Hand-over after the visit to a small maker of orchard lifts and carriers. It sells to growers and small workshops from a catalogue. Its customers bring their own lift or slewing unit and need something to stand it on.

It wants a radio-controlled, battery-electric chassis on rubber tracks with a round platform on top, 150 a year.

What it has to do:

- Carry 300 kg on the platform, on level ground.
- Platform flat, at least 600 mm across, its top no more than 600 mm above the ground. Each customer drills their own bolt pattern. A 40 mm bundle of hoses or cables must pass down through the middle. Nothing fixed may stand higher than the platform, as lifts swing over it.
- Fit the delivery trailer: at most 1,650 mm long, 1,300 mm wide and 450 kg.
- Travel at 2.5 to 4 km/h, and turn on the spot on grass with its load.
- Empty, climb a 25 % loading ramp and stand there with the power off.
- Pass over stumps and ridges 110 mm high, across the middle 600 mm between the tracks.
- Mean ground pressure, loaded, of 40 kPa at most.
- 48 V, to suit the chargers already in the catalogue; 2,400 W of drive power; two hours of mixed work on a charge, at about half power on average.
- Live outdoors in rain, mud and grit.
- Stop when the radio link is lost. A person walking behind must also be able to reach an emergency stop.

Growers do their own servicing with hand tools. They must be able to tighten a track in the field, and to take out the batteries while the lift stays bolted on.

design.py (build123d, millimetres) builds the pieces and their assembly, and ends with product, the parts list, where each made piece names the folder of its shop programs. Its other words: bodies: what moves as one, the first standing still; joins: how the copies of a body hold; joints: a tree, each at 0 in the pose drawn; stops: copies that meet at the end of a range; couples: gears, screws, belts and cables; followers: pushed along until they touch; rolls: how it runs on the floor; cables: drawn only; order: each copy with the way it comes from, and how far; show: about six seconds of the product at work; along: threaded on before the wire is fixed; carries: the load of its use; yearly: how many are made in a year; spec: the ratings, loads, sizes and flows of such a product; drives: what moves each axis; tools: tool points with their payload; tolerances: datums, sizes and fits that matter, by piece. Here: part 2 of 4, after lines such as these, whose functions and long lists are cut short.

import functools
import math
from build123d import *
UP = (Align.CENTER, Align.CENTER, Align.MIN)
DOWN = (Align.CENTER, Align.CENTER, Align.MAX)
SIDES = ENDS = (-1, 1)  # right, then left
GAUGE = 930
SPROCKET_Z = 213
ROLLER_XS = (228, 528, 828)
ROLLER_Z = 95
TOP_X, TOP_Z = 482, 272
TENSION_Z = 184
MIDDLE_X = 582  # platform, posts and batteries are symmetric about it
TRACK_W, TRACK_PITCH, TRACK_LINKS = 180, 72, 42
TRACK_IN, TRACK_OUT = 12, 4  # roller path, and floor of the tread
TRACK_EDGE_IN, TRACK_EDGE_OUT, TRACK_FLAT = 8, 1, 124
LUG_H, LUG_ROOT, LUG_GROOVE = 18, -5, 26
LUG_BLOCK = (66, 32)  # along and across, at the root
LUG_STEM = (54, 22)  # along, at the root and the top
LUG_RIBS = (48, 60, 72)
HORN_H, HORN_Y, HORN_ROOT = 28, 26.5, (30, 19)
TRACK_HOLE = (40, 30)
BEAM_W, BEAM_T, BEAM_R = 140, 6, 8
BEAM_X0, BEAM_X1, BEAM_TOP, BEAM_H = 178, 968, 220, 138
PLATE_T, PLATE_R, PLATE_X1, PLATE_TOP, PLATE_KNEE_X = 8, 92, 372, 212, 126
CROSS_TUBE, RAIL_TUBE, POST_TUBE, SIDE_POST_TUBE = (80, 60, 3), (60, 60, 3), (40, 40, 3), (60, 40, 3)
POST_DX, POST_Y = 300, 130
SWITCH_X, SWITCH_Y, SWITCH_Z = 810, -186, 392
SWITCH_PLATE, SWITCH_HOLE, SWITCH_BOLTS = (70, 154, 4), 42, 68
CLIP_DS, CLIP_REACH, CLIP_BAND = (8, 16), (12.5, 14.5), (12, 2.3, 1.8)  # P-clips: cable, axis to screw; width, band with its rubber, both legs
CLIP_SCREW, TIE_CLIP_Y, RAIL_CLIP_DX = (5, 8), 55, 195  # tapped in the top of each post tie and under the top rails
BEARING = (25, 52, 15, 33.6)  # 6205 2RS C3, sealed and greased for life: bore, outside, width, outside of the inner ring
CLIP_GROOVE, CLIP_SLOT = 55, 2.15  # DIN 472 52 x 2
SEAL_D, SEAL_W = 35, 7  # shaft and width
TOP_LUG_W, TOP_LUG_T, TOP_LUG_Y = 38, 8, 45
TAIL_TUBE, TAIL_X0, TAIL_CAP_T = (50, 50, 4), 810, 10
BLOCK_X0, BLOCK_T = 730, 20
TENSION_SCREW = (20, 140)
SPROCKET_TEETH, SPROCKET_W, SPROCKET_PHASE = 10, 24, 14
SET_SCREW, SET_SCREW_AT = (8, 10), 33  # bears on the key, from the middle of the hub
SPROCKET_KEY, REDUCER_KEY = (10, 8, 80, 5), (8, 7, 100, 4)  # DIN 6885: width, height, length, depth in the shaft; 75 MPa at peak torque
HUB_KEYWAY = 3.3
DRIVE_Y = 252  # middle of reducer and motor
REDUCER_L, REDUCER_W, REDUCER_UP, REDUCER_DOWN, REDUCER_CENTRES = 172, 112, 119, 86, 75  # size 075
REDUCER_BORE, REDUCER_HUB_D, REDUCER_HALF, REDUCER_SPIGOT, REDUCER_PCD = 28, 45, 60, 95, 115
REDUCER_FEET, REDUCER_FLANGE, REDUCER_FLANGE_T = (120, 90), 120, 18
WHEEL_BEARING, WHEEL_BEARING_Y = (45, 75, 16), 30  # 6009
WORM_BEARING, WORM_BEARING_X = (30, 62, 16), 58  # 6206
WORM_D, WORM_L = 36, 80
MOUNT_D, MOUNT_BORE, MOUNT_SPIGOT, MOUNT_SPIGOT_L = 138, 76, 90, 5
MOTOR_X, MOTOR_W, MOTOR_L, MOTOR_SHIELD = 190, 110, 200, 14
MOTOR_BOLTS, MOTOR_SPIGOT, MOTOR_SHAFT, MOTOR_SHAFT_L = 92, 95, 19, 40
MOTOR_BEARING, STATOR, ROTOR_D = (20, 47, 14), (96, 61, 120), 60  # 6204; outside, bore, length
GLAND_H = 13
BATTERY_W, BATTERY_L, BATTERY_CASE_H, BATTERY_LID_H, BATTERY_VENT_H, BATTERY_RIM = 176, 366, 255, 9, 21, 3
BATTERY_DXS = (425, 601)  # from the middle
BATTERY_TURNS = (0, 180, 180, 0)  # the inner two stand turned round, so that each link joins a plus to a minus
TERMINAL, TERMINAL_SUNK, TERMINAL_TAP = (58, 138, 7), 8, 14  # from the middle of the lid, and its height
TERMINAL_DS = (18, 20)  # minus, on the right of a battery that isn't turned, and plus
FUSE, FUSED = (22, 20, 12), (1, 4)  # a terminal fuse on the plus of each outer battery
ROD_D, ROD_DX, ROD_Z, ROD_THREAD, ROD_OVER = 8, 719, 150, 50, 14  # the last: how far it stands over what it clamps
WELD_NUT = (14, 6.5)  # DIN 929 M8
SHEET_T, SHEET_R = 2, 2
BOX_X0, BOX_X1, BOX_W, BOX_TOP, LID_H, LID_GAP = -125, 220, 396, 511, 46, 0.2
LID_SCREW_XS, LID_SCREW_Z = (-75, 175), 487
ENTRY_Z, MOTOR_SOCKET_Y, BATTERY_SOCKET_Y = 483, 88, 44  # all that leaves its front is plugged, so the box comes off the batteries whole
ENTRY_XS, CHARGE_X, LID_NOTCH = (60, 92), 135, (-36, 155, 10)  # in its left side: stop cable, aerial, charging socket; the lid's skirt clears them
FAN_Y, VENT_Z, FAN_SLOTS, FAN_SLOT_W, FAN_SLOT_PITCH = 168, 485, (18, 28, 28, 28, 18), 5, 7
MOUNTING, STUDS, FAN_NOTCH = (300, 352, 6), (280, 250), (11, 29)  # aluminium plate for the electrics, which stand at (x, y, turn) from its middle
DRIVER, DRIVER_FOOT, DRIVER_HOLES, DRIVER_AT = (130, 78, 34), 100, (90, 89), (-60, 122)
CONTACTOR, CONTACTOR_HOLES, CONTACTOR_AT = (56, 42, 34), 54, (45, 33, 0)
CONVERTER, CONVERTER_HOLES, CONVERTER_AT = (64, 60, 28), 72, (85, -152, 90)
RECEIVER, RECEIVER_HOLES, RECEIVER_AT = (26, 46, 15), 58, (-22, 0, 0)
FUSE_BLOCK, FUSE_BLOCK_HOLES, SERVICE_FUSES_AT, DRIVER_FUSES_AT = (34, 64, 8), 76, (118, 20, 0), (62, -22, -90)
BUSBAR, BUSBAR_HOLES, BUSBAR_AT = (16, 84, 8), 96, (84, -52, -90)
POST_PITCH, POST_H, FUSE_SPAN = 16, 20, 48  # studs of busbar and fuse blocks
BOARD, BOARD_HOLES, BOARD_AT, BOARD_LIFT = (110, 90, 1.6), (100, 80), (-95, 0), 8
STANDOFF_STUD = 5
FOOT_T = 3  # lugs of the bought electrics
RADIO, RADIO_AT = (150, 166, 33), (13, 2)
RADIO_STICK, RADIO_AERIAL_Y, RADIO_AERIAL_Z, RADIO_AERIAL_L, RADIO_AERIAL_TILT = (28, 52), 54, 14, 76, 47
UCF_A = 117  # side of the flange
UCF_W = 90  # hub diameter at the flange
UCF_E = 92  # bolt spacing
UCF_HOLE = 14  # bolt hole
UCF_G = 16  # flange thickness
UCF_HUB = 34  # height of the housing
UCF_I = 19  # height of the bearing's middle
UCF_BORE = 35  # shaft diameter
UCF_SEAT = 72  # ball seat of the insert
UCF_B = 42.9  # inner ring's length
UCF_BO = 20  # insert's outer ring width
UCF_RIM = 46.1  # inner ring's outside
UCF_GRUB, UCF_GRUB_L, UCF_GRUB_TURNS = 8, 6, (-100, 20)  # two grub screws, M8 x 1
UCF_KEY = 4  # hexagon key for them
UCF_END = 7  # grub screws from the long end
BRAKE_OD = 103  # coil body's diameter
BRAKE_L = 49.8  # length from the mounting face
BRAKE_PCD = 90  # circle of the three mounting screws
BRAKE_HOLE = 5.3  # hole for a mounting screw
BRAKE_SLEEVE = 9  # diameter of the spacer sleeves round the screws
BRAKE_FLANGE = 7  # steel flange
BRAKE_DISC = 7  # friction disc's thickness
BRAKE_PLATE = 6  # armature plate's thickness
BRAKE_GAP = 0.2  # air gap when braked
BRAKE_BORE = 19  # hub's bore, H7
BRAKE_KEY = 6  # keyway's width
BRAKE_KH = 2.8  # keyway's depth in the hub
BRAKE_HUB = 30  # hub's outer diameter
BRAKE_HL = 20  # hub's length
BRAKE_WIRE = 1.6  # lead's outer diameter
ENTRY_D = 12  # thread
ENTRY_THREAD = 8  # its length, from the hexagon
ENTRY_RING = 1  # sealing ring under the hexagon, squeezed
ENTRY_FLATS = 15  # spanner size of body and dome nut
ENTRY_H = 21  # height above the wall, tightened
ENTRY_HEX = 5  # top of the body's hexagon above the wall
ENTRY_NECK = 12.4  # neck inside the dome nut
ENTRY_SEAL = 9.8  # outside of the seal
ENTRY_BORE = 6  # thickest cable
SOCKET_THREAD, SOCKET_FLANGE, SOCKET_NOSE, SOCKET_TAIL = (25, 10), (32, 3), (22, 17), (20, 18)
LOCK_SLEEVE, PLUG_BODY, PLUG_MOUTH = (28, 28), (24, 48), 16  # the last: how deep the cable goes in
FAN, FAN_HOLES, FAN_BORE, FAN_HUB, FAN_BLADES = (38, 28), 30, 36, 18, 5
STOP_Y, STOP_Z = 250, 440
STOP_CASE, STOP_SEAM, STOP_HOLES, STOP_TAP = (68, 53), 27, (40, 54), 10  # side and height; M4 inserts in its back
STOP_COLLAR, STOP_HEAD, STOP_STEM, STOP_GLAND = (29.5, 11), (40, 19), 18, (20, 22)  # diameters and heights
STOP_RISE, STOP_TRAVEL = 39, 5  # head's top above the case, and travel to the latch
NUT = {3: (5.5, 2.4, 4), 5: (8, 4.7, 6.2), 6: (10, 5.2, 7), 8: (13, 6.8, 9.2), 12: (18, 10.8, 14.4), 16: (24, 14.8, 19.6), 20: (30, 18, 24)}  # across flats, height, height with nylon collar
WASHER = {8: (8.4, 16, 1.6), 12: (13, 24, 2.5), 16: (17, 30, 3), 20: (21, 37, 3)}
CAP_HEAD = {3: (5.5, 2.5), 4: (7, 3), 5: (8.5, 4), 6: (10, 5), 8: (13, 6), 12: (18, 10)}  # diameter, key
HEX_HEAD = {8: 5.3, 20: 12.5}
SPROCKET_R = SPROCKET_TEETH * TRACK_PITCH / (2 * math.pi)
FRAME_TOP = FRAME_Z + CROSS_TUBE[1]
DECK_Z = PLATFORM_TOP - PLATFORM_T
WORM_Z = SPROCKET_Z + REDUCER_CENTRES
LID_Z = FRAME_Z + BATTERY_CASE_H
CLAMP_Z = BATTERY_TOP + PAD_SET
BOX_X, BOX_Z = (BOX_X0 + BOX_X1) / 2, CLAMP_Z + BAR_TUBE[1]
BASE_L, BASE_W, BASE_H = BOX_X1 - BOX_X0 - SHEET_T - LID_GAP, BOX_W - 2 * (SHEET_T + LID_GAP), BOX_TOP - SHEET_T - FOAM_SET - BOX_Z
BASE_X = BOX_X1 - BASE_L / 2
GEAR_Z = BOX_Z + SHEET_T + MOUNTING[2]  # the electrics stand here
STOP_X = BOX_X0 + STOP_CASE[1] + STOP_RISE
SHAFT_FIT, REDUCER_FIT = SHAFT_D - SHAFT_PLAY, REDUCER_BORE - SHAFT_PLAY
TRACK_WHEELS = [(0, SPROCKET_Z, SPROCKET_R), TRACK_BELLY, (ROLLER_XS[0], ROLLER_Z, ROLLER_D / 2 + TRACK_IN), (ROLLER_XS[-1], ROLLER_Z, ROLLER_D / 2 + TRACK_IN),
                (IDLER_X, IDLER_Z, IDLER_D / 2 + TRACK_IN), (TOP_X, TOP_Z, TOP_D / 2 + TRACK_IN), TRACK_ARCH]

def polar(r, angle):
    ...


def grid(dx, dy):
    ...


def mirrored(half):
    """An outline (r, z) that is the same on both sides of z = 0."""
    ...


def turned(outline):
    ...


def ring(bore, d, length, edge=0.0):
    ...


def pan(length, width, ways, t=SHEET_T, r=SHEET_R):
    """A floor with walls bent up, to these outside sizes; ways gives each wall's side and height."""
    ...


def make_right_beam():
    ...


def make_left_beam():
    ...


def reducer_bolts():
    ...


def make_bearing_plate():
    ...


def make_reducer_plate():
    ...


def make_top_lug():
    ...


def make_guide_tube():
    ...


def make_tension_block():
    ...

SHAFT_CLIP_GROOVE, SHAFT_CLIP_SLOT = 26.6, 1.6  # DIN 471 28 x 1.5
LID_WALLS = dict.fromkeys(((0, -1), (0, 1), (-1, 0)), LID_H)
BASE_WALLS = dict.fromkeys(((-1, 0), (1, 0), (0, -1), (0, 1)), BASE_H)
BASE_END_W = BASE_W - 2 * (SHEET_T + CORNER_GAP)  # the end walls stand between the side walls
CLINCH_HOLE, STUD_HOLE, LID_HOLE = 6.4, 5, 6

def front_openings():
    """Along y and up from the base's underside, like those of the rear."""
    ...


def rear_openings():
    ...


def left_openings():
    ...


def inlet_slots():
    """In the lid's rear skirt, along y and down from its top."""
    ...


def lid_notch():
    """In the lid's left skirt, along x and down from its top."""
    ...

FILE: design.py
def make_box_base():
    bend = SHEET_R + SHEET_T
    with BuildPart() as base:  # its corner seams are welded, and their reliefs drain it
        add(pan(BASE_L, BASE_W, BASE_WALLS))
        with Locations(*[(0, j * (BASE_W - SHEET_T) / 2, bend) for j in ENDS]):
            Box(BASE_L, SHEET_T, BASE_H - bend, align=UP)
        with Locations(*[(i * (BASE_L - SHEET_T) / 2, 0, bend) for i in ENDS]):
            Box(SHEET_T, BASE_END_W, BASE_H - bend, align=UP)
        with Locations(*grid(*STUDS)):
            Hole(STUD_HOLE / 2)
        with Locations(*[Location((x - BASE_X, 0, LID_SCREW_Z - BOX_Z), (90, 0, 0)) for x in LID_SCREW_XS]):
            Cylinder(CLINCH_HOLE / 2, BOX_W, mode=Mode.SUBTRACT)
        for wall, openings in ((Plane.YZ.offset(BASE_L / 2), front_openings()), (Plane.YZ.offset(-BASE_L / 2), rear_openings()), (Plane.XZ.offset(-BASE_W / 2), left_openings())):
            extrude(wall * openings, amount=2 * SHEET_T, both=True, mode=Mode.SUBTRACT)
    return base.part


def make_box_lid():
    """Lying on its back."""
    with BuildPart() as lid:
        add(pan(BOX_X1 - BOX_X0, BOX_W, LID_WALLS))
        with Locations(*[Location((x - BOX_X, 0, BOX_TOP - LID_SCREW_Z), (90, 0, 0)) for x in LID_SCREW_XS]):
            Cylinder(LID_HOLE / 2, 2 * BOX_W, mode=Mode.SUBTRACT)
        for skirt, openings in ((Plane.YZ.offset(BOX_X0 - BOX_X), inlet_slots()), (Plane.XZ.offset(BOX_W / 2), lid_notch())):
            extrude(skirt * openings, amount=2 * SHEET_T, both=True, mode=Mode.SUBTRACT)
    return lid.part


# Screws of the electrics, from the middle of the mounting plate
DRIVER_PLACES = [(DRIVER_AT[0], s * DRIVER_AT[1]) for s in SIDES]
M4_PLACES = [*[(x + dx, y + dy) for x, y in DRIVER_PLACES for dx, dy in grid(*DRIVER_HOLES)],
             *[tuple(Vector(x, y) + polar(j * span / 2, turn + 90))[:2] for (x, y, turn), span in (
                 (CONTACTOR_AT, CONTACTOR_HOLES), (CONVERTER_AT, CONVERTER_HOLES), (RECEIVER_AT, RECEIVER_HOLES), (SERVICE_FUSES_AT, FUSE_BLOCK_HOLES), (DRIVER_FUSES_AT, FUSE_BLOCK_HOLES), (BUSBAR_AT, BUSBAR_HOLES)) for j in ENDS]]
M3_PLACES = [(BOARD_AT[0] + dx, BOARD_AT[1] + dy) for dx, dy in grid(*BOARD_HOLES)]
STUD_CLEARANCE = 6


def make_mounting_plate():
    with BuildPart() as plate:
        with BuildSketch():
            RectangleRounded(*MOUNTING[:2], 6)
            with Locations(*[(MOUNTING[0] / 2, s * MOUNTING[1] / 2) for s in SIDES]):
                RectangleRounded(2 * FAN_NOTCH[0], 2 * FAN_NOTCH[1], 1.5, mode=Mode.SUBTRACT)
            for places, d in ((grid(*STUDS), STUD_CLEARANCE), (M4_PLACES, 4), (M3_PLACES, 3)):
                with Locations(*places):
                    Circle(d / 2, mode=Mode.SUBTRACT)
        extrude(amount=MOUNTING[2])
    return plate.part


BOARD_CORNER, BOARD_HOLE_D = 2, 3.2


def make_interface_board():
    with BuildPart() as board:
        with BuildSketch():
            RectangleRounded(*BOARD[:2], BOARD_CORNER)
            with Locations(*grid(*BOARD_HOLES)):
                Circle(BOARD_HOLE_D / 2, mode=Mode.SUBTRACT)
        extrude(amount=BOARD[2])
    return board.part


# Bought: the rubber track

def track_path():
    """For each wheel that the cords pass: its centre and radius, the angle at which they arrive, their wrap, and the straight run that follows."""
    pairs = list(zip(TRACK_WHEELS, TRACK_WHEELS[1:] + TRACK_WHEELS[:1]))
    leave = [math.degrees(math.atan2(b[1] - a[1], b[0] - a[0]) - math.acos((a[2] - b[2]) / math.dist(a[:2], b[:2]))) for a, b in pairs]
    return [(a[:2], a[2], leave[k - 1], (leave[k] - leave[k - 1]) % 360, math.sqrt(math.dist(a[:2], b[:2]) ** 2 - (a[2] - b[2]) ** 2)) for k, (a, b) in enumerate(pairs)]


def track_length():
    return sum(r * math.radians(wrap) + run for _, r, _, wrap, run in track_path())


def cord_plane(centre, r, angle, along=0.0):
    """A plane on the cords: x along the track, z outward."""
    out, ahead = (Vector(v.X, 0, v.Y) for v in (polar(1, angle), polar(1, angle + 90)))
    return Plane(Vector(centre[0], 0, centre[1]) + out * r + ahead * along, x_dir=ahead, z_dir=out)


def link_planes(offset):
    """A plane at each pitch; offset 0 falls on the sprocket's teeth, 0.5 on the cores between them."""
    path, length = track_path(), track_length()
    first = SPROCKET_R * math.radians((90 - SPROCKET_PHASE + 3 * 360 / SPROCKET_TEETH - path[0][2]) % 360)
    for k in range(TRACK_LINKS):
        s = (first + (k + offset) * length / TRACK_LINKS) % length
        for centre, r, start, wrap, run in path:
            arc = r * math.radians(wrap)
            if s < arc + run:
                yield cord_plane(centre, r, start + math.degrees(min(s, arc) / r), max(s - arc, 0))
                break
            s -= arc + run


def track_link():
    """The two T-shaped lugs and the two guide horns of one core."""
    edge = TRACK_W / 2
    with BuildPart() as link:
        with BuildSketch(Plane.XZ.offset(-edge)):
            Polygon((-LUG_STEM[0] / 2, LUG_ROOT), (LUG_STEM[0] / 2, LUG_ROOT), (LUG_STEM[1] / 2, LUG_H), (-LUG_STEM[1] / 2, LUG_H), align=None)
        extrude(amount=edge - LUG_GROOVE)
        with BuildSketch(Plane.YZ):
            Polygon((0, LUG_ROOT), (edge - 0.5, LUG_ROOT), (edge - 0.5, TRACK_EDGE_OUT + 1), (edge - 9, LUG_H), (0, LUG_H), align=None)
            with Locations(*[(y, LUG_H) for y in LUG_RIBS]):
                Rectangle(5, 4, mode=Mode.SUBTRACT)
        extrude(amount=TRACK_PITCH / 2, both=True, mode=Mode.INTERSECT)
        with BuildSketch(Plane.XY.offset(LUG_ROOT)):
            with Locations((0, (LUG_GROOVE + LUG_BLOCK[1]) / 2)):
                Rectangle(*LUG_BLOCK)
        extrude(amount=LUG_H - LUG_ROOT, taper=18)
        with BuildSketch(Plane.XY.offset(4 - TRACK_IN)):
            with Locations((0, HORN_Y)):
                Rectangle(*HORN_ROOT)
        extrude(amount=-HORN_H - 4, taper=11)
        mirror(about=Plane.XZ)
    return link.part


def make_track():
    section = mirrored([(-TRACK_IN, TRACK_FLAT / 2), (-TRACK_EDGE_IN, TRACK_W / 2), (TRACK_EDGE_OUT, TRACK_W / 2), (TRACK_OUT, TRACK_FLAT / 2)])
    with BuildPart() as track:
        for centre, r, start, wrap, run in track_path():
            for angle in (start, start + wrap):
                at = cord_plane(centre, r, angle)
                with BuildSketch(Plane(at.origin, x_dir=at.z_dir, z_dir=at.x_dir)):
                    Polygon(*section[::-1], align=None)
                if angle == start:
                    revolve(axis=Axis((centre[0], 0, centre[1]), (0, -1, 0)), revolution_arc=wrap)
                else:
                    extrude(amount=run, dir=at.x_dir)
        with Locations(*link_planes(0)):
            Box(*TRACK_HOLE, 3 * TRACK_IN, mode=Mode.SUBTRACT)
        with Locations(*link_planes(0.5)):
            add(track_link())
        split(bisect_by=Plane.XY)  # the lugs flatten on the floor
    return track.part


# Bought: the worm reducer, size 075. Its origin is the middle of the wheel, and the motor lies toward +x

def along_x(x, z=0.0):
    return Plane((x, 0, z), x_dir=(0, 1, 0), z_dir=(1, 0, 0))


def along_y(y):
    return Plane((0, y, 0), x_dir=(1, 0, 0), z_dir=(0, math.copysign(1, y), 0))


REDUCER_TAP, TOP_RECESS, BREATHER_X = 14, 3, 8


def make_reducer_case():
    side, neck = REDUCER_W / 2, MOTOR_X - REDUCER_FLANGE_T
    middle, height = (REDUCER_UP - REDUCER_DOWN) / 2, REDUCER_UP + REDUCER_DOWN
    with BuildPart() as case:
        with BuildSketch(Plane.XZ):
            with Locations((0, middle)):
                RectangleRounded(REDUCER_L, height, 4)
        extrude(amount=side, both=True)
        for j in ENDS:
            with BuildSketch(Plane.XZ.offset(j * side)):
                with Locations((0, middle)):
                    RectangleRounded(REDUCER_L - 20, height - 22, 5)
                Circle(MOUNT_D / 2, mode=Mode.SUBTRACT)
            extrude(amount=-j * 20, mode=Mode.SUBTRACT)  # the side is dished round the bearing cover
            with Locations(along_y(j * side)):
                Cylinder(REDUCER_SPIGOT / 2, 3, align=UP)
                with Locations(*reducer_bolts()):
                    Cylinder(4, REDUCER_TAP, align=DOWN, mode=Mode.SUBTRACT)
        with Locations((-5, 0, REDUCER_UP)):
            Box(REDUCER_L - 22, REDUCER_FEET[1] - 20, 2 * TOP_RECESS, mode=Mode.SUBTRACT)
        with Locations((40, -4, REDUCER_UP - TOP_RECESS)):
            Box(38, 28, 2, mode=Mode.SUBTRACT)  # seat of the name plate
        with Locations(*[(x, y, z) for x, y in grid(*REDUCER_FEET) for z in (REDUCER_UP, -REDUCER_DOWN)]):
            Cylinder(5.5, 26, mode=Mode.SUBTRACT)
        with Locations(*[(-REDUCER_L / 2, y, middle) for y in range(-30, 31, 12)]):
            Box(8, 7, height - 40, mode=Mode.SUBTRACT)  # cooling ribs
        for x, width, corner in ((REDUCER_L / 2, 76, 8), (neck, 100, 27)):
            with BuildSketch(along_x(x, REDUCER_CENTRES)):
                RectangleRounded(width, width, corner)
        loft()
        with BuildSketch(along_x(neck, REDUCER_CENTRES)):
            RectangleRounded(REDUCER_FLANGE, REDUCER_FLANGE, 10)
            with Locations(*grid(MOTOR_BOLTS, MOTOR_BOLTS)):
                Circle(4, mode=Mode.SUBTRACT)
        extrude(amount=REDUCER_FLANGE_T)
        with Locations((neck - 27, -12, REDUCER_CENTRES + 50)):
            Cylinder(4.5, 16, mode=Mode.SUBTRACT)  # plug over the input sleeve
        seat, end = WORM_BEARING[1] / 2, WORM_BEARING_X + WORM_BEARING[2]
        with Locations(along_x(0, REDUCER_CENTRES)):  # inside
            add(turned([(0, -end), (seat, -end), (seat, -WORM_BEARING_X), (seat - 6, -WORM_BEARING_X), (seat - 6, WORM_BEARING_X), (seat, WORM_BEARING_X), (seat, end),
                        (WORM_D / 2, end), (WORM_D / 2, MOTOR_X - 4), (MOTOR_SPIGOT / 2 + 0.05, MOTOR_X - 4), (MOTOR_SPIGOT / 2 + 0.05, MOTOR_X), (0, MOTOR_X)]), mode=Mode.SUBTRACT)
        seat, end = WHEEL_BEARING[1] / 2, WHEEL_BEARING_Y + WHEEL_BEARING[2]
        with Locations(Plane.XZ):
            add(turned(mirrored([(0, REDUCER_HALF), (REDUCER_HUB_D / 2 + 0.2, REDUCER_HALF), (REDUCER_HUB_D / 2 + 0.2, end), (seat, end), (seat, WHEEL_BEARING_Y), (64, WHEEL_BEARING_Y)])), mode=Mode.SUBTRACT)
    return case.part


def make_reducer_wheel():
    """The bronze wheel on its hollow shaft, along z, the keyway toward -y."""
    hub, bore, rim = REDUCER_HUB_D / 2, REDUCER_BORE / 2, REDUCER_CENTRES - WORM_D / 2 - 0.5
    with BuildPart() as wheel:
        add(turned(mirrored([(bore, REDUCER_HALF), (hub, REDUCER_HALF), (hub, WHEEL_BEARING_Y), (hub + 4, WHEEL_BEARING_Y), (hub + 4, 8), (rim - 14, 8), (rim - 12, 15), (rim, 15)])))
        Box(REDUCER_KEY[0], bore + HUB_KEYWAY, 2 * REDUCER_HALF, align=(Align.CENTER, Align.MAX, Align.CENTER), mode=Mode.SUBTRACT)
    return wheel.part


MOTOR_KEY = (6, 2.5)  # width, and how far it stands out


def make_reducer_worm():
    """Along z from the middle of the case, with the sleeve that takes the motor's shaft."""
    r, end, seat = WORM_BEARING[0] / 2, MOTOR_X - 8, MOTOR_X - MOTOR_SHAFT_L - 2
    with BuildPart() as worm:
        tail = 1 - WORM_BEARING_X - WORM_BEARING[2]
        between = mirrored([(r, WORM_BEARING_X), (WORM_D / 2, WORM_BEARING_X), (WORM_D / 2, WORM_BEARING_X - 6), (r - 2, WORM_BEARING_X - 8), (r - 2, WORM_L / 2), (WORM_D / 2, WORM_L / 2 - 3)])
        add(turned([(0, tail), (r, tail), *between[::-1], (r, end), (MOTOR_SHAFT / 2, end), (MOTOR_SHAFT / 2, seat), (0, seat)]))
        with Locations((0, 0, seat)):
            Box(MOTOR_KEY[0], MOTOR_SHAFT / 2 + MOTOR_KEY[1] + 0.3, end - seat, align=(Align.CENTER, Align.MIN, Align.MIN), mode=Mode.SUBTRACT)
    return worm.part


def unit_bearing(bore, d, width):
    """A ball bearing inside a bought unit."""
    return ring(bore + 0.06, d, width, 0.5)


def make_reducer_breather():
    with BuildPart() as breather:
        with BuildSketch():
            RegularPolygon(8, 6)
        extrude(amount=5)
        Cylinder(3.5, 12, align=UP)
        with Locations((0, 0, 11)):
            Cylinder(5.5, 6, align=UP)
        fillet(breather.edges().group_by(Axis.Z)[-1], 2)
    return breather.part


# Bought: the brushless motor. Its origin is the middle of the flange, +z toward the tail, -y up

def brake_bolts():
    return [polar(BRAKE_PCD / 2, angle) for angle in (90, 210, 330)]


BRAKE_TAP = 13


def make_motor_housing():
    seat, room = MOTOR_BEARING[1] / 2, MOTOR_BEARING[2] + 2
    with BuildPart() as housing:
        with BuildSketch():
            RectangleRounded(MOTOR_W, MOTOR_W, 6)
            with Locations(*grid(MOTOR_BOLTS, MOTOR_BOLTS)):
                Circle(4.5, mode=Mode.SUBTRACT)
        extrude(amount=MOTOR_SHIELD)
        with BuildSketch(Plane.XY.offset(MOTOR_SHIELD)) as body:
            Rectangle(MOTOR_W, MOTOR_W)
            chamfer(body.vertices(), 26)
            with Locations(*grid(MOTOR_BOLTS, MOTOR_BOLTS)):
                Circle(11, mode=Mode.SUBTRACT)  # room for the flange screws and their key
        extrude(amount=MOTOR_L - MOTOR_SHIELD)
        with Locations(*[(i * MOTOR_W / 2, y, MOTOR_L / 2) for i in ENDS for y in (-20, -10, 0, 10, 20)]):
            Box(4, 4, MOTOR_L - 4 * MOTOR_SHIELD, mode=Mode.SUBTRACT)  # flutes of the extruded body
        with BuildSketch(Plane.XY.offset(MOTOR_L - 1.5 * MOTOR_SHIELD)):
            Rectangle(2 * MOTOR_W, 2 * MOTOR_W)
            offset(body.sketch_local, -0.8, kind=Kind.INTERSECTION, mode=Mode.SUBTRACT)
        extrude(amount=1, mode=Mode.SUBTRACT)  # seam of the rear shield
        with Locations((0, -MOTOR_W / 2, 88)):
            Box(34, 1.2, 50)  # name plate
        Cylinder(MOTOR_SPIGOT / 2, 3, align=DOWN)
        with Locations(*[p + Vector(0, 0, MOTOR_L) for p in brake_bolts()]):
            Cylinder(2.5, BRAKE_TAP, align=DOWN, mode=Mode.SUBTRACT)
        hole = MOTOR_BEARING[0] / 2 + 0.3
        add(turned([(0, -3), (hole, -3), (hole, 2), (seat, 2), (seat, room), (STATOR[0] / 2, room), (STATOR[0] / 2, MOTOR_L - room), (seat, MOTOR_L - room),
                    (seat, MOTOR_L - 2), (hole, MOTOR_L - 2), (hole, MOTOR_L), (0, MOTOR_L)]), mode=Mode.SUBTRACT)  # inside
    return housing.part


def make_motor_stator():
    r, bore, half = (size / 2 for size in STATOR)
    return turned(mirrored([(bore, half), (bore + 2, half), (bore + 2, half + 16), (r - 4, half + 16), (r - 4, half), (r, half)]))  # stack and end turns


def make_motor_rotor():
    r, end, tail = MOTOR_BEARING[0] / 2, MOTOR_SHAFT / 2, MOTOR_L + BRAKE_FLANGE + BRAKE_HL + 2
    front, rear = ((MOTOR_L + way * STATOR[2]) / 2 for way in ENDS)
    room = MOTOR_BEARING[2] + 2
    with BuildPart() as rotor:
        add(turned([(0, -MOTOR_SHAFT_L), (end - 1, -MOTOR_SHAFT_L), (end, 1 - MOTOR_SHAFT_L), (end, 0), (r, 0), (r, room), (r + 3, room), (r + 3, front), (ROTOR_D / 2, front), (ROTOR_D / 2, rear),
                    (r + 3, rear), (r + 3, MOTOR_L - room), (r, MOTOR_L - room), (r, MOTOR_L), (end, MOTOR_L), (end, tail - 1), (end - 1, tail), (0, tail)]))
        with BuildSketch(Plane.XZ):
            with Locations((0, -MOTOR_SHAFT_L / 2 - 3)):
                SlotOverall(28, MOTOR_KEY[0], rotation=90)
            with Locations((0, MOTOR_L + BRAKE_FLANGE + BRAKE_HL / 2)):
                SlotOverall(BRAKE_HL, MOTOR_KEY[0], rotation=90)
        extrude(amount=-end - MOTOR_KEY[1])  # its two keys
    return rotor.part


def make_motor_gland():
    with BuildPart() as gland:
        with BuildSketch():
            RegularPolygon(7.5, 6)
        extrude(amount=3)
        Cylinder(5.5, GLAND_H - 6, align=UP)
        with BuildSketch(Plane.XY.offset(GLAND_H - 8)):
            RegularPolygon(7.5, 6, rotation=20)
        extrude(amount=5)
        Cylinder(5.5, GLAND_H, align=UP)
        Hole(3.1)
    return gland.part


# Bought: 12 V traction battery

def make_battery_case():
    w, length = BATTERY_W - 2 * BATTERY_RIM, BATTERY_L - 2 * BATTERY_RIM
    with BuildPart() as case:
        with BuildSketch():
            RectangleRounded(w, length, 5)
        extrude(amount=BATTERY_CASE_H - 10)
        chamfer(case.edges().group_by(Axis.Z)[0], 2)
        with GridLocations(24, length, 6, 2):
            Box(12, 1.6, BATTERY_CASE_H - 24, align=UP, mode=Mode.SUBTRACT)  # flutes in the end walls
        with BuildSketch(Plane.XY.offset(BATTERY_CASE_H - 10)):
            RectangleRounded(BATTERY_W, BATTERY_L, 5)
        extrude(amount=10)
        with Locations((0, 0, BATTERY_CASE_H - 10)):
            with GridLocations(24, 0, 7, 1):
                Box(2, BATTERY_L - 1, 7, align=DOWN)  # ribs under the rim
    return case.part


def terminal_post(d):
    """A lead post, from its top; the lid is moulded round its collar."""
    foot = -TERMINAL[2] - TERMINAL_SUNK
    return turned([(0, 0), (d / 2, 0), (d / 2, foot + 3), (d / 2 + 2, foot + 3), (d / 2 + 2, foot), (0, foot)])


def make_battery_lid():
    """A flat lid with a raised vent cover, which leaves two opposite corners free for the terminals."""
    with BuildPart() as lid:
        with BuildSketch():
            RectangleRounded(BATTERY_W, BATTERY_L, 5)
        extrude(amount=BATTERY_LID_H)
        with BuildSketch(Plane.XY.offset(BATTERY_LID_H)) as vents:
            Rectangle(BATTERY_W - 30, BATTERY_L - 64)
            with Locations(*[(-j * TERMINAL[0], j * TERMINAL[1]) for j in ENDS]):
                Rectangle(80, 70, mode=Mode.SUBTRACT)
            fillet(vents.vertices(), 4)
        extrude(amount=BATTERY_VENT_H)
        chamfer(lid.edges().group_by(Axis.Z)[-1], 2)
        for j, d in zip(SIDES, TERMINAL_DS):
            with Locations((-j * TERMINAL[0], j * TERMINAL[1], BATTERY_LID_H + TERMINAL[2])):
                add(terminal_post(d), mode=Mode.SUBTRACT)
    return lid.part


def make_battery_terminal(d):
    with BuildPart() as terminal:  # with an M8 insert
        add(terminal_post(d))
        Cylinder(4, TERMINAL_TAP, align=DOWN, mode=Mode.SUBTRACT)
    return terminal.part


def make_main_fuse():
    with BuildPart() as fuse:
        Box(*FUSE, align=UP)
        fillet(fuse.edges().filter_by(Axis.Z), 3)
        Hole(4.2)
    return fuse.part


HANDLE, HANDLE_Y = (116, 14, 17), 174
ROPE_D, ROPE_SPAN, ROPE_DROP = 4, 76, 68


def make_battery_handle():
    with BuildPart() as handle:
        Box(*HANDLE, align=UP)
        fillet(handle.edges().filter_by(Axis.Z), 3)
        with BuildSketch(Plane.XZ):
            with GridLocations(18, 0, 4, 1):
                SlotOverall(22, 9)  # for the fingers
        extrude(amount=HANDLE[1], both=True, mode=Mode.SUBTRACT)
        with Locations(*[(i * (HANDLE[0] / 2 - 11), 0, HANDLE[2]) for i in ENDS]):
            Cylinder(4.5, 12, mode=Mode.SUBTRACT)  # for the knots
    return handle.part


def make_battery_rope():
    with BuildPart() as rope:
        with BuildLine(Plane.XZ) as loop:
            FilletPolyline((-ROPE_SPAN / 2, 0), (-ROPE_SPAN / 2, -ROPE_DROP), (ROPE_SPAN / 2, -ROPE_DROP), (ROPE_SPAN / 2, 0), radius=24)
        with BuildSketch():
            with Locations((-ROPE_SPAN / 2, 0)):
                Circle(ROPE_D / 2)
        sweep(path=loop.line)
    return rope.part


# Bought: battery isolator. It seats on z = 0, its studs toward -z

SWITCH_BODY, SWITCH_FLANGE_T, SWITCH_STUD = (52, 44), 5, (12, 40)


def make_isolator_body():
    with BuildPart() as body:
        with BuildSketch():
            with Locations(*[(0, j * SWITCH_BOLTS / 2) for j in ENDS]):
                Circle(9)
            Circle(SWITCH_BODY[0] / 2 + 1)
            make_hull()
            with GridLocations(0, SWITCH_BOLTS, 1, 2):
                Circle(3.3, mode=Mode.SUBTRACT)
        extrude(amount=SWITCH_FLANGE_T)
        Cylinder(SWITCH_BODY[0] / 2, SWITCH_BODY[1], align=UP)
        fillet(body.edges().group_by(Axis.Z)[-1], 10)
        Cylinder(SWITCH_HOLE / 2 - 0.3, 14, align=DOWN)
        with Locations((0, 0, SWITCH_BODY[1])):
            Cylinder(8.1, 40, mode=Mode.SUBTRACT)
        with Locations(*[(j * SWITCH_STUD[0], 0, 0) for j in ENDS]):
            Cylinder(5, 14, align=DOWN, mode=Mode.SUBTRACT)  # seats of the studs
    return body.part


def make_isolator_key():
    top = SWITCH_BODY[1]
    with BuildPart() as key:
        with Locations((0, 0, top - 20)):
            Cylinder(8, 22, align=UP)
        with Locations((0, 0, top + 0.3)):
            Cylinder(12, 22, align=UP)
        with BuildSketch(Plane.XZ) as wing:
            Polygon((12, top + 12), (12, top + 36), (-8, top + 42), (-36, top + 38), (-36, top + 29), (-12, top + 12), align=None)
            fillet(wing.vertices(), 2)
        extrude(amount=7, both=True)
    return key.part


def make_isolator_stud():
    with BuildPart() as stud:  # copper M10 with its nut
        Cylinder(5, SWITCH_STUD[1], align=DOWN)
        with BuildSketch(Plane.XY.offset(-24)):
            RegularPolygon(9.8, 6, rotation=30)
        extrude(amount=-8)
    return stud.part


# Bought: the electrics

def footed(size, span):
    """A case with a lug for an M4 screw on each side."""
    with BuildPart() as unit:
        Box(*size, align=UP)
        fillet(unit.edges().filter_by(Axis.Z), 3)
        with BuildSketch():
            SlotCenterToCenter(span, 12, rotation=90)
            with GridLocations(0, span, 1, 2):
                Circle(2.25, mode=Mode.SUBTRACT)
        extrude(amount=FOOT_T)
    return unit.part


DRIVER_POLES, DRIVER_STEP = (-30, -18, -6, 6, 18, 30), (18, 12)  # U, V, W, Hall plug, minus, plus; length and height of the terminal strip


def make_motor_driver():
    length, width, height = DRIVER
    with BuildPart() as driver:
        with BuildSketch():
            RectangleRounded(length, DRIVER_FOOT, 3)
            with Locations(*grid(*DRIVER_HOLES)):
                Circle(2.25, mode=Mode.SUBTRACT)
        extrude(amount=FOOT_T)
        Box(length, width, height, align=UP)
        with Locations((length / 2, 0, DRIVER_STEP[1])):
            Box(2 * DRIVER_STEP[0], width, height, align=UP, mode=Mode.SUBTRACT)
        with Locations(*[((length - DRIVER_STEP[0]) / 2, y, DRIVER_STEP[1]) for y in DRIVER_POLES]):
            Cylinder(4.5, 7, align=UP)
        with Locations(*[(0, y, height) for y in range(-30, 31, 10)]):
            Box(length, 6, 12, mode=Mode.SUBTRACT)  # fins
        with Locations((-length / 2, 0, 14)):
            Box(10, 20, 8, mode=Mode.SUBTRACT)  # keyed signal socket
    return driver.part


CONTACTOR_STUD = (11, 12, 17)  # from the middle, length, height


def make_contactor():
    with BuildPart() as contactor:
        add(footed(CONTACTOR, CONTACTOR_HOLES))
        with Locations(*[along_x(CONTACTOR[0] / 2, CONTACTOR_STUD[2]).location * Pos(j * CONTACTOR_STUD[0], 0) for j in ENDS]):
            Cylinder(4, CONTACTOR_STUD[1], align=UP)
    return contactor.part


def make_fuse_block():
    """Two bolt-down fuses under a cover, from a common M8 stud toward +y to an M6 stud each."""
    with BuildPart() as block:
        add(footed(FUSE_BLOCK, FUSE_BLOCK_HOLES))
        Box(FUSE_BLOCK[0], FUSE_SPAN - 18, POST_H, align=UP)
        with Locations((0, FUSE_SPAN / 2, 0)):
            Cylinder(4, POST_H, align=UP)
        with Locations(*[(i * POST_PITCH / 2, -FUSE_SPAN / 2, 0) for i in ENDS]):
            Cylinder(3, POST_H, align=UP)
    return block.part


def make_busbar():
    with BuildPart() as busbar:
        add(footed(BUSBAR, BUSBAR_HOLES))
        with GridLocations(0, POST_PITCH, 1, 5):
            Cylinder(3, POST_H, align=UP)
    return busbar.part

def make_fan_frame():
    """It blows toward z = 0."""
    side, depth = FAN
    with BuildPart() as frame:
        with BuildSketch():
            RectangleRounded(side, side, 3)
            Circle(FAN_BORE / 2, mode=Mode.SUBTRACT)
            with Locations(*grid(FAN_HOLES, FAN_HOLES)):
                Circle(1.75, mode=Mode.SUBTRACT)
        extrude(amount=depth)
        with BuildSketch():
            Circle(FAN_HUB / 2)
            Rectangle(side - 1, 2)
            Rectangle(2, side - 1)
        extrude(amount=3)
    return frame.part


def make_fan_impeller():
    low, high = 3.4, FAN[1] - 1
    with BuildPart() as impeller:
        with Locations((0, 0, (low + high) / 2)):
            with PolarLocations(FAN_BORE / 3, FAN_BLADES):
                Box(FAN_BORE / 3, 1, high - low - 2, rotation=(25, 0, 0))
            Cylinder(FAN_BORE / 2 - 0.6, high - low, mode=Mode.INTERSECT)
            Cylinder(FAN_HUB / 2, high - low)
    return impeller.part


def make_clip(d):
    """A P-clip round a cable that runs along y; its screw is the origin."""
    width, band, legs = CLIP_BAND
    reach = CLIP_REACH[CLIP_DS.index(d)]
    with BuildPart() as clip:
        with BuildSketch(Plane.XZ):
            with Locations((-reach, 0)):
                Rectangle(reach + width / 2, legs, align=Align.MIN)
            with Locations((-reach, band + d / 2)):
                Circle(band + d / 2)
                Circle(d / 2, mode=Mode.SUBTRACT)
        extrude(amount=width / 2, both=True)
        Hole(CLIP_SCREW[0] / 2 + 0.15)
    return clip.part


def make_converter():
    with BuildPart() as converter:
        add(footed(CONVERTER, CONVERTER_HOLES))
        with Locations(*[(x, 0, CONVERTER[2]) for x in range(-24, 25, 8)]):
            Box(4, CONVERTER[1], 10, mode=Mode.SUBTRACT)
    return converter.part


def make_receiver():
    return footed(RECEIVER, RECEIVER_HOLES)


# Bought: the transmitter, lying on its back with the aerials toward +x

def make_transmitter_case():
    length, width, height = RADIO
    with BuildPart() as case:
        with BuildSketch():
            RectangleRounded(length, width, 30)
        extrude(amount=height)
        fillet(case.edges().group_by(Axis.Z)[-1], 12)
        fillet(case.edges().group_by(Axis.Z)[0], 12)
        with BuildSketch(Plane.XY.offset(height)):
            with Locations((-35, 0)):
                RectangleRounded(42, 100, 4)  # screen
        extrude(amount=-1.5, mode=Mode.SUBTRACT)
        with Locations(*[(RADIO_STICK[0], j * (RADIO_STICK[1] - 6), height) for j in ENDS]):
            Cylinder(31, 4)
            Cylinder(26, 8, mode=Mode.SUBTRACT)  # gimbals
        with Locations((RADIO_STICK[0] - 6, 0, height)):
            Box(12, 14, 5)  # power switch
        with Locations(*[Location((length / 2 - 12, y, height - 8), (0, 25, 0)) for y in (-58, -42, 42, 58)]):
            Cylinder(4, 11, align=UP)
            Cylinder(1.8, 25, align=UP)  # toggle switches
        with Locations(*[Location((length / 2 - 8, y, height - 10), (0, 45, 0)) for y in (-18, 18)]):
            Cylinder(6.5, 15, align=UP)  # knobs
        with Locations(*[along_x(length / 2, RADIO_AERIAL_Z).location * Pos(j * RADIO_AERIAL_Y, 0) for j in ENDS]):
            Cylinder(3.5, 20, mode=Mode.SUBTRACT)  # sockets of the aerials
    return case.part


def make_transmitter_stick():
    with BuildPart() as stick:
        Cylinder(2, 12, align=UP)
        with Locations((0, 0, 11)):
            Cylinder(4.2, 19, align=UP)
        chamfer(stick.edges().group_by(Axis.Z)[-1], 1)
    return stick.part


def make_transmitter_aerial():
    with BuildPart() as aerial:
        with Locations(along_x(-10)):
            Cylinder(3.5, 23, align=UP)
        with BuildSketch(Plane((12, 0, -2), x_dir=(0, 1, 0), z_dir=(math.sin(math.radians(RADIO_AERIAL_TILT)), 0, math.cos(math.radians(RADIO_AERIAL_TILT))))):
            RectangleRounded(12, 8, 3)
        extrude(amount=RADIO_AERIAL_L)
    return aerial.part


# Bought: flanged bearing unit UCF207

def make_ucf_housing():
    with BuildPart() as housing:
        with BuildSketch():
            RectangleRounded(UCF_A, UCF_A, (UCF_A - UCF_E) / 2)
        extrude(amount=UCF_G)
        fillet(housing.edges().group_by(Axis.Z)[-1], 1.5)
        with Locations((0, 0, UCF_G)):
            Cone(UCF_W / 2 - 0.5, 0.46 * UCF_W, UCF_HUB - UCF_G, align=UP)
        with Locations(Pos(0, 0, (UCF_G + UCF_HUB) / 2 + 1) * Rot(0, 0, -90) * Rot(0, 90, 0)):  # the grease nipple
            Cylinder(3.5, UCF_W / 2 + 4, align=UP)
            Cylinder(2.2, UCF_W / 2 + 8, align=UP)
        with Locations((0, 0, UCF_I)):
            Sphere(UCF_SEAT / 2 + 0.05, mode=Mode.SUBTRACT)  # the insert swivels in this seat
        with Locations((0, 0, UCF_I / 2)):
            Box(UCF_SEAT + 0.1, UCF_BO + 0.6, UCF_I, mode=Mode.SUBTRACT)  # the insert goes in here, turned on edge
        Cylinder(0.42 * UCF_A, 0.7 * UCF_G, mode=Mode.SUBTRACT)  # the back is hollow
        with GridLocations(UCF_E, UCF_E, 2, 2):
            Cylinder(UCF_HOLE / 2, 3 * UCF_G, mode=Mode.SUBTRACT)
    return housing.part


def make_ucf_outer_ring():
    with BuildPart() as race:
        Sphere(UCF_SEAT / 2)
        Cylinder(UCF_SEAT, UCF_BO, mode=Mode.INTERSECT)
        Cylinder(UCF_RIM / 2 + 0.05, UCF_BO, mode=Mode.SUBTRACT)
        with Locations((0, 0, -UCF_BO / 2), (0, 0, UCF_BO / 2)):
            Cylinder(0.2 * UCF_RIM + 0.3 * UCF_SEAT, 2.4, mode=Mode.SUBTRACT)  # the seals lie a little deep
    return race.part


def grub_places():
    """Where the grub screws bear on the shaft, in the inner ring."""
    return [Pos(0, 0, UCF_B - UCF_END) * Rot(0, 0, turn) * Pos(SHAFT_FIT / 2, 0, 0) * Rot(0, 90, 0) for turn in UCF_GRUB_TURNS]


def make_ucf_inner_ring():
    with BuildPart() as race:
        Cylinder(UCF_RIM / 2, UCF_B, align=UP)
        chamfer(race.edges().filter_by(GeomType.CIRCLE), 0.6)
        Cylinder(UCF_BORE / 2, 3 * UCF_B, mode=Mode.SUBTRACT)
        with Locations(*grub_places()):
            Cylinder(UCF_GRUB / 2, 2 * UCF_GRUB_L, mode=Mode.SUBTRACT)
    return race.part


def make_ucf_grub_screw():
    with BuildPart() as screw:
        Cylinder(UCF_GRUB / 2, UCF_GRUB_L, align=UP)
        chamfer(screw.edges().group_by(Axis.Z)[0], 1)
        with BuildSketch(Plane.XY.offset(UCF_GRUB_L)):
            RegularPolygon(UCF_KEY / 2, 6, major_radius=False)
        extrude(amount=-3, mode=Mode.SUBTRACT)
    return screw.part



def brake_sleeves(d, low, high):
    """Upright round bars where the three screws pass."""
    with BuildPart() as bars:
        with Locations(*[p + Vector(0, 0, (low + high) / 2) for p in brake_bolts()]):
            Cylinder(d / 2, high - low)
    return bars.part


def make_brake_body():
    low = BRAKE_FLANGE + BRAKE_DISC + BRAKE_PLATE + BRAKE_GAP
    with BuildPart() as body:
        with Locations((0, 0, (low + BRAKE_L) / 2)):
            Cylinder(BRAKE_OD / 2, BRAKE_L - low)
        chamfer(body.edges().group_by(Axis.Z)[-1], 0.01 * BRAKE_OD)
        with Locations((0, 0, BRAKE_L)):
            Cylinder(BRAKE_PCD * 0.36, 1.6, mode=Mode.SUBTRACT)  # shallow recess on the back
        add(brake_sleeves(BRAKE_SLEEVE, 0, low + 1))
        Cylinder(BRAKE_OD / 2, BRAKE_FLANGE, align=UP)
        with Locations((0, 0, BRAKE_L / 2)):
            Cylinder(BRAKE_HUB / 2 + 0.5, BRAKE_L, mode=Mode.SUBTRACT)
        add(brake_sleeves(BRAKE_HOLE, 0, BRAKE_L), mode=Mode.SUBTRACT)
        with Locations((0, -BRAKE_OD / 2, low + 0.3 * (BRAKE_L - low))):
            Box(2 * BRAKE_WIRE + 1, 6, BRAKE_WIRE + 1, mode=Mode.SUBTRACT)  # where the leads come out
    return body.part


def make_brake_plate():
    low = BRAKE_FLANGE + BRAKE_DISC
    with BuildPart() as plate:
        with Locations((0, 0, low + BRAKE_PLATE / 2)):
            Cylinder(BRAKE_OD / 2 - 0.5, BRAKE_PLATE)
            Cylinder(BRAKE_HUB / 2 + 0.5, BRAKE_PLATE, mode=Mode.SUBTRACT)
        add(brake_sleeves(BRAKE_SLEEVE + 0.4, low, low + BRAKE_PLATE), mode=Mode.SUBTRACT)  # it slides on the sleeves
    return plate.part


def make_brake_rotor():
    with BuildPart() as rotor:
        with Locations((0, 0, BRAKE_FLANGE + BRAKE_DISC / 2)):
            Cylinder((BRAKE_PCD - BRAKE_SLEEVE) / 2 - 1, BRAKE_DISC)
        with Locations((0, 0, BRAKE_FLANGE + BRAKE_HL / 2)):
            Cylinder(BRAKE_HUB / 2, BRAKE_HL)
            Cylinder(BRAKE_BORE / 2, BRAKE_HL, mode=Mode.SUBTRACT)
            Box(BRAKE_KEY, BRAKE_BORE / 2 + BRAKE_KH, BRAKE_HL, align=(Align.CENTER, Align.MIN, Align.CENTER), mode=Mode.SUBTRACT)
    return rotor.part


# Bought: cable gland

def make_entry_body():
    r, top, end, bore = ENTRY_D / 2, 0.66 * ENTRY_H, ENTRY_RING - ENTRY_THREAD, ENTRY_BORE / 2 + 0.4
    with BuildPart() as body:
        with Locations((0, 0, ENTRY_RING)):
            add(hexagon(ENTRY_FLATS, ENTRY_HEX - ENTRY_RING))
        add(turned([(0, end), (r - 0.7, end), (r, end + 0.7), (r, ENTRY_RING + 0.5), (ENTRY_NECK / 2, ENTRY_RING + 0.5), (ENTRY_NECK / 2, top), (0, top)]))
        add(turned([(0, end), (bore, end), (bore, ENTRY_HEX), (ENTRY_SEAL / 2, ENTRY_HEX), (ENTRY_SEAL / 2, top), (0, top)]), mode=Mode.SUBTRACT)
    return body.part


def make_entry_seal():
    bore, out = ENTRY_BORE / 2, ENTRY_SEAL / 2 - 0.05
    with BuildPart() as seal:
        add(turned([(bore, ENTRY_HEX), (out, ENTRY_HEX), (out, 0.7 * ENTRY_H), (bore + 0.6, 0.93 * ENTRY_H), (bore, 0.93 * ENTRY_H)]))
        add(ring(ENTRY_D + 0.2, ENTRY_FLATS, ENTRY_RING))  # under the hexagon
    return seal.part


def make_entry_dome_nut():
    low, mouth, neck = ENTRY_HEX + 1, ENTRY_BORE / 2 + 0.7, ENTRY_NECK / 2 + 0.05
    with BuildPart() as nut:
        with Locations((0, 0, low)):
            Cylinder(0.48 * ENTRY_FLATS, ENTRY_H - low, align=UP)
        fillet(nut.edges().group_by(Axis.Z)[-1], 2.5)
        with Locations((0, 0, low)):
            add(hexagon(ENTRY_FLATS, 0.64 * ENTRY_H - low))
        add(turned([(0, low), (neck, low), (neck, 0.67 * ENTRY_H), (ENTRY_SEAL / 2, 0.7 * ENTRY_H + 0.1), (mouth, 0.93 * ENTRY_H), (mouth, ENTRY_H), (0, ENTRY_H)]), mode=Mode.SUBTRACT)
    return nut.part


def make_locknut(d, flats, height):
    """Of a gland or a socket, behind the wall."""
    with BuildPart() as nut:
        with Locations((0, 0, -SHEET_T - height)):
            add(hexagon(flats, height))
        Hole(d / 2 + 0.05)
    return nut.part


# Bought: panel connectors. Their contacts and keys aren't drawn

def make_socket():
    steps = ((SOCKET_TAIL[0], -SOCKET_TAIL[1], -SOCKET_THREAD[1]), (SOCKET_THREAD[0], -SOCKET_THREAD[1], 0), (SOCKET_FLANGE[0], 0, SOCKET_FLANGE[1]), (SOCKET_NOSE[0], SOCKET_FLANGE[1], SOCKET_NOSE[1]))
    return turned([(0, -SOCKET_TAIL[1]), *[(d / 2, z) for d, *ends in steps for z in ends], (0, SOCKET_NOSE[1])])


def lock_sleeve():
    """What a plug or a cap has round the socket's nose, from the axis outward."""
    bore, mouth = SOCKET_NOSE[0] / 2 + 0.05, SOCKET_FLANGE[1] + 1
    return [(0, SOCKET_NOSE[1]), (bore, SOCKET_NOSE[1]), (bore, mouth), (LOCK_SLEEVE[0] / 2, mouth)]


def make_cable_plug(d):
    (sleeve, step), (body, end) = LOCK_SLEEVE, PLUG_BODY
    return turned([*lock_sleeve(), (sleeve / 2, step), (body / 2, step), (body / 2, end - 8), (d / 2 + 2, end), (d / 2 + 0.2, end), (d / 2 + 0.2, end - PLUG_MOUTH), (0, end - PLUG_MOUTH)])


def make_socket_cap():
    return turned([*lock_sleeve(), (LOCK_SLEEVE[0] / 2, SOCKET_NOSE[1] + 3), (0, SOCKET_NOSE[1] + 3)])


# Bought: emergency stop station. Its back lies on z = 0, its gland toward +y

def make_stop_case():
    side, height = STOP_CASE
    with BuildPart() as case:  # shut, with its contact blocks inside
        with BuildSketch():
            RectangleRounded(side, side, 5)
        extrude(amount=height)
        fillet(case.edges().group_by(Axis.Z)[-1], 2)
        with BuildSketch(Plane.XY.offset(STOP_SEAM)):
            Rectangle(2 * side, 2 * side)
            RectangleRounded(side - 1, side - 1, 4.5, mode=Mode.SUBTRACT)
        extrude(amount=0.6, mode=Mode.SUBTRACT)
        with Locations(*[(x, y, height) for x, y in grid(side - 13, side - 13)]):
            Cylinder(3, 3, mode=Mode.SUBTRACT)  # sunk screws of its cover
        with Locations(*grid(*STOP_HOLES)):
            Cylinder(2, STOP_TAP, align=UP, mode=Mode.SUBTRACT)
        with Locations((0, 0, height)):
            add(ring(STOP_STEM + 0.3, *STOP_COLLAR))
        with Locations(along_y(side / 2).shift_origin((0, side / 2, STOP_SEAM / 2))):
            add(hexagon(STOP_GLAND[0], STOP_GLAND[1] - 6))
            Cylinder(STOP_GLAND[0] / 2 - 2, STOP_GLAND[1], align=UP)
            Cylinder(ENTRY_BORE / 2, STOP_GLAND[1], align=UP, mode=Mode.SUBTRACT)
    return case.part


def make_stop_head():
    with BuildPart() as head:
        with Locations((0, 0, STOP_CASE[1] + STOP_RISE)):
            Cylinder(STOP_HEAD[0] / 2, STOP_HEAD[1], align=DOWN)
        fillet(head.edges().group_by(Axis.Z)[-1], STOP_HEAD[1] / 2)
        fillet(head.edges().group_by(Axis.Z)[0], 1.5)
        with Locations((0, 0, STOP_CASE[1] + STOP_TRAVEL)):
            Cylinder(STOP_STEM / 2, STOP_RISE - STOP_HEAD[1], align=UP)
    return head.part


# Standard parts

def hexagon(flats, height):
    with BuildPart() as part:
        Cylinder(flats / math.sqrt(3) + 0.01, height, align=UP)
        chamfer(part.edges().filter_by(GeomType.CIRCLE), flats * 0.062, flats * 0.062)
        with BuildSketch():
            RegularPolygon(flats / 2, 6, major_radius=False)
        extrude(amount=height, mode=Mode.INTERSECT)
    return part.part


@functools.cache
def make_nut(d, locking=True):
    flats, height, over_all = NUT[d]
    with BuildPart() as nut:
        add(hexagon(flats, height))
        if locking:
            with Locations((0, 0, height)):
                Cone(0.47 * flats, 0.4 * flats, over_all - height, align=UP)
        Hole(d / 2)
    return nut.part


@functools.cache
def make_washer(d):
    return ring(*WASHER[d])


def shank(d, length):
    with BuildPart() as part:
        Cylinder(d / 2, length, align=DOWN)
        chamfer(part.edges().group_by(Axis.Z)[0], min(0.6, 0.12 * d))
    return part.part


@functools.cache
def make_cap_screw(d, length):
    head, key = CAP_HEAD[d]
    with BuildPart() as screw:
        Cylinder(head / 2, d, align=UP)
        chamfer(screw.edges().group_by(Axis.Z)[-1], 0.09 * d)
        add(shank(d, length))
        with BuildSketch(Plane.XY.offset(d)):
            RegularPolygon(key / 2, 6, major_radius=False)
        extrude(amount=-0.55 * d, mode=Mode.SUBTRACT)
    return screw.part


@functools.cache
def make_hex_bolt(d, length):
    with BuildPart() as bolt:
        add(hexagon(NUT[d][0], HEX_HEAD[d]))
        add(shank(d, length))
    return bolt.part


def make_set_screw():
    with BuildPart() as screw:
        add(shank(*SET_SCREW))
        with BuildSketch():
            RegularPolygon(SET_SCREW[0] / 4, 6, major_radius=False)
        extrude(amount=-3.9, mode=Mode.SUBTRACT)
    return screw.part


def make_weld_nut():
    with BuildPart() as nut:
        add(hexagon(*WELD_NUT))
        Hole(ROD_D / 2)
    return nut.part


def make_lid_screw():
    with BuildPart() as screw:  # ISO 7380 M5 x 10
        add(turned([(0, 0), (4.75, 0), (4.75, 0.4), (4.3, 1.1), (3.2, 2.1), (1.9, 2.75), (0, 2.75)]))
        add(shank(5, 10))
        with BuildSketch(Plane.XY.offset(2.75)):
            RegularPolygon(1.5, 6, major_radius=False)
        extrude(amount=-1.6, mode=Mode.SUBTRACT)
    return screw.part


def make_clinch_nut():
    return turned([(2.5, -0.9), (CLINCH_HOLE / 2, -0.9), (CLINCH_HOLE / 2, 0), (4.35, 0), (4.35, 2), (2.5, 2)])


def make_clinch_stud():
    with BuildPart() as stud:
        Cylinder(STUD_HOLE / 2, 16, align=UP)
        chamfer(stud.edges().group_by(Axis.Z)[-1], 0.6)
    return stud.part


def make_standoff():
    with BuildPart() as standoff:  # M3, male and female
        add(hexagon(5.5, BOARD_LIFT))
        with Locations((0, 0, BOARD_LIFT)):
            Cylinder(1.5, 6, align=DOWN, mode=Mode.SUBTRACT)
        add(shank(3, STANDOFF_STUD))
    return standoff.part


@functools.cache
def make_inner_ring(bearing):
    return ring(bearing[0], bearing[3], bearing[2], 0.5)


@functools.cache
def make_outer_ring(bearing):
    return ring(bearing[3] + 0.1, bearing[1], bearing[2], 0.5)


def make_shaft_seal():
    """Lip seal for the wheels' bores: the air side on z = 0, the lips as they sit on the shaft."""
    r, out = SEAL_D / 2, BEARING[1] / 2
    return turned([(out - 0.5, 0), (out, 0.7), (out, SEAL_W - 0.7), (out - 0.5, SEAL_W), (out - 2, SEAL_W), (out - 2, 2), (r + 2.1, 2), (r + 2.1, 5.3), (r + 2.5, 6), (r + 1.6, 6.6), (r, 5), (r + 1.4, 2), (r, 0.7), (r, 0.3), (r + 1.5, 0)])


def make_bore_circlip():
    outer, width, lug, gap, hole = CLIP_GROOVE / 2, 4.7, 6.7, 7.6, 2.5  # DIN 472 52 x 2
    across = gap / 2 + hole
    with BuildPart() as clip:
        with BuildSketch():
            Circle(outer)
            with Locations((0, -0.2 * width)):
                Circle(outer - 0.8 * width, mode=Mode.SUBTRACT)
            with Locations((0, -outer)):
                Rectangle(2 * (across + hole), 2 * lug)
            Circle(outer, mode=Mode.INTERSECT)
            Rectangle(gap, 2 * outer, align=(Align.CENTER, Align.MAX), mode=Mode.SUBTRACT)
            with Locations(*[(i * across, lug / 2 + 0.6 - outer) for i in ENDS]):
                Circle(hole / 2, mode=Mode.SUBTRACT)
        extrude(amount=2)
    return clip.part


def make_shaft_circlip():
    inner, width, lug, gap, wide = SHAFT_CLIP_GROOVE / 2, 3.2, 4.7, 4.2, 4  # DIN 471 28 x 1.5
    across = (gap + wide) / 2
    with BuildPart() as clip:
        with BuildSketch():
            with Locations((0, 0.2 * width)):
                Circle(inner + 0.8 * width)
            with Locations(*[(i * across, -0.6 * inner) for i in ENDS]):
                Rectangle(wide, inner + lug, align=(Align.CENTER, Align.MAX))
            Circle(inner + lug, mode=Mode.INTERSECT)
            Circle(inner, mode=Mode.SUBTRACT)
            Rectangle(gap, inner + 2 * lug, align=(Align.CENTER, Align.MAX), mode=Mode.SUBTRACT)
            with Locations(*[(i * across, -math.sqrt((inner + lug - 2) ** 2 - across**2)) for i in ENDS]):
                Circle(1, mode=Mode.SUBTRACT)
        extrude(amount=1.5)
    return clip.part


def make_key(key):
    w, h, length, _ = key
    with BuildPart() as part:
        with BuildSketch():
            SlotOverall(length, w)
        extrude(amount=h)
        chamfer(part.faces().sort_by(Axis.Z)[0].edges() + part.faces().sort_by(Axis.Z)[-1].edges(), 0.4)
    return part.part


# Places

def axial(x, y, z, way):
    """A round piece whose +z points along y, one way or the other; its -y is up."""
    return Plane((x, y, z), x_dir=(way, 0, 0), z_dir=(0, way, 0)).location


def pair(x, z, offset, turned_round=False):
    """Two places on each side's axle, offset from the middle of the track and facing away from it."""
    return [axial(x, s * GAUGE / 2 + e * offset, z, -e if turned_round else e) for s in SIDES for e in ENDS]


def roller_pairs(offset, turned_round=False, plate=0):
    """The same on all six bottom rollers; plate is what the drive plates add on the first."""
    return [axial(x, s * GAUGE / 2 + e * (offset + plate * (x < PLATE_X1)), ROLLER_Z, -e if turned_round else e) for s in SIDES for x in ROLLER_XS for e in ENDS]


def wheel(x, z, out=0.0, way=1):
    """One place on each side, out from the middle of the track, facing outboard."""
    return [axial(x, s * (GAUGE / 2 + out), z, s * way) for s in SIDES]


def on_shaft(out):
    return [Pos(0, 0, SPROCKET_Z) * Rot(0, SPROCKET_PHASE, 0) * place for place in wheel(0, 0, out)]


def upright(x, y, z, t):
    """A flat piece standing lengthwise, its thickness centred on y."""
    return Location((x, y + t / 2, z), (90, 0, 0))


def lengthwise(x, y, z):
    """A round piece whose +z points forward; its -y is up."""
    return Plane((x, y, z), x_dir=(0, -1, 0), z_dir=(1, 0, 0)).location


def on_motor(along):
    return [lengthwise(MOTOR_X + along, s * DRIVE_Y, WORM_Z) for s in SIDES]


def crosswise(x, length, z):
    return Location((x, -length / 2, z), (0, 0, 90))


def standing(x, y):
    return Plane((x, y, FRAME_TOP), x_dir=(0, 0, 1), z_dir=(0, 1, 0)).location


def either_end(place):
    """A place at the rear, and the same turned about the middle to the front."""
    return [Pos(MIDDLE_X, 0) * Rot(0, 0, angle) * Pos(-MIDDLE_X, 0) * place for angle in (0, 180)]


def in_box(at, z=0.0):
    x, y, *turn = at
    return Location((BASE_X + x, y, GEAR_Z + z), (0, 0, sum(turn)))


def terminal(k, sign):
    """The top of a terminal of the k-th battery."""
    return BATTERY_PLACES[k - 1] * Pos(-sign * TERMINAL[0], sign * TERMINAL[1], LID_Z + BATTERY_LID_H + TERMINAL[2])


def facing(x, y, z, way):
    """A piece whose +z points forward or rearward, its x to the left."""
    return Plane((x, y, z), x_dir=(0, 1, 0), z_dir=(way, 0, 0)).location


BATTERY_XS = sorted(MIDDLE_X + e * dx for e in ENDS for dx in BATTERY_DXS)
BATTERY_PLACES = [Location((x, 0, 0), (0, 0, turn)) for x, turn in zip(BATTERY_XS, BATTERY_TURNS)]
MINUS, PLUS = SIDES
ROD_XS, TIE_XS = ([MIDDLE_X + e * dx for e in ENDS] for dx in (ROD_DX, POST_DX))
CLAMP_BOLTS = (70, 55)
TIE_UNDER = CLAMP_Z - POST_TUBE[1]
SCREW_X = TAIL_X0 - TAIL_CAP_T - TENSION_SCREW[1]
SWITCH_PLACE = along_x(SWITCH_X, SWITCH_Z).location * Pos(SWITCH_Y, 0)
STOP_PLACE = facing(STOP_X, STOP_Y, STOP_Z, -1)
MOTOR_SOCKETS, BATTERY_SOCKETS = ([lengthwise(BOX_X1, s * y, ENTRY_Z) for s in SIDES] for y in (MOTOR_SOCKET_Y, BATTERY_SOCKET_Y))
CHARGE_PLACE, *ENTRY_PLACES = (axial(x, BASE_W / 2, ENTRY_Z, 1) for x in (CHARGE_X, *ENTRY_XS))
FAN_PLACES = [facing(BOX_X1 - SHEET_T, s * FAN_Y, VENT_Z, -1) for s in SIDES]
REAR_TIE_CLIP, FRONT_TIE_CLIP = either_end(Location((TIE_XS[0], -TIE_CLIP_Y, CLAMP_Z), (0, 0, 90)))
REAR_RAIL_CLIPS, FRONT_RAIL_CLIPS = ([Location((MIDDLE_X + e * RAIL_CLIP_DX, s * POST_Y, DECK_Z - POST_TUBE[1]), (180, 0, 0)) for s in SIDES] for e in ENDS)
LOOM_CLIPS, CABLE_CLIPS = [REAR_TIE_CLIP, *REAR_RAIL_CLIPS], [FRONT_TIE_CLIP, *FRONT_RAIL_CLIPS]
RADIO_PLACE = Pos(*RADIO_AT, BOX_TOP)

if __name__ == "__main__":
    once = functools.cache(lambda make, *sizes: make(*sizes))
    assembly = Compound(children=[
        Location((0, -GAUGE / 2, BEAM_TOP), (180, 0, 0)) * make_right_beam(),  # Right beam-1
        Location((0, GAUGE / 2, BEAM_TOP), (180, 0, 0)) * make_left_beam(),  # Left beam-1
        *[upright(0, s * (GAUGE + BEAM_W + PLATE_T) / 2, SPROCKET_Z, PLATE_T) * once(make_bearing_plate) for s in SIDES],  # Bearing plate
        *[upright(0, s * (GAUGE - BEAM_W - PLATE_T) / 2, SPROCKET_Z, PLATE_T) * once(make_reducer_plate) for s in SIDES],  # Reducer plate
        *[upright(TOP_X, s * GAUGE / 2 + e * (TOP_LUG_Y + TOP_LUG_T / 2), TOP_Z, TOP_LUG_T) * once(make_top_lug) for s in SIDES for e in ENDS],  # Top roller lug
        *[Pos(BLOCK_X0 + BLOCK_T, s * GAUGE / 2, TENSION_Z) * once(make_guide_tube) for s in SIDES],  # Guide tube
        *[lengthwise(BLOCK_X0, s * GAUGE / 2, TENSION_Z) * once(make_tension_block) for s in SIDES],  # Tension block
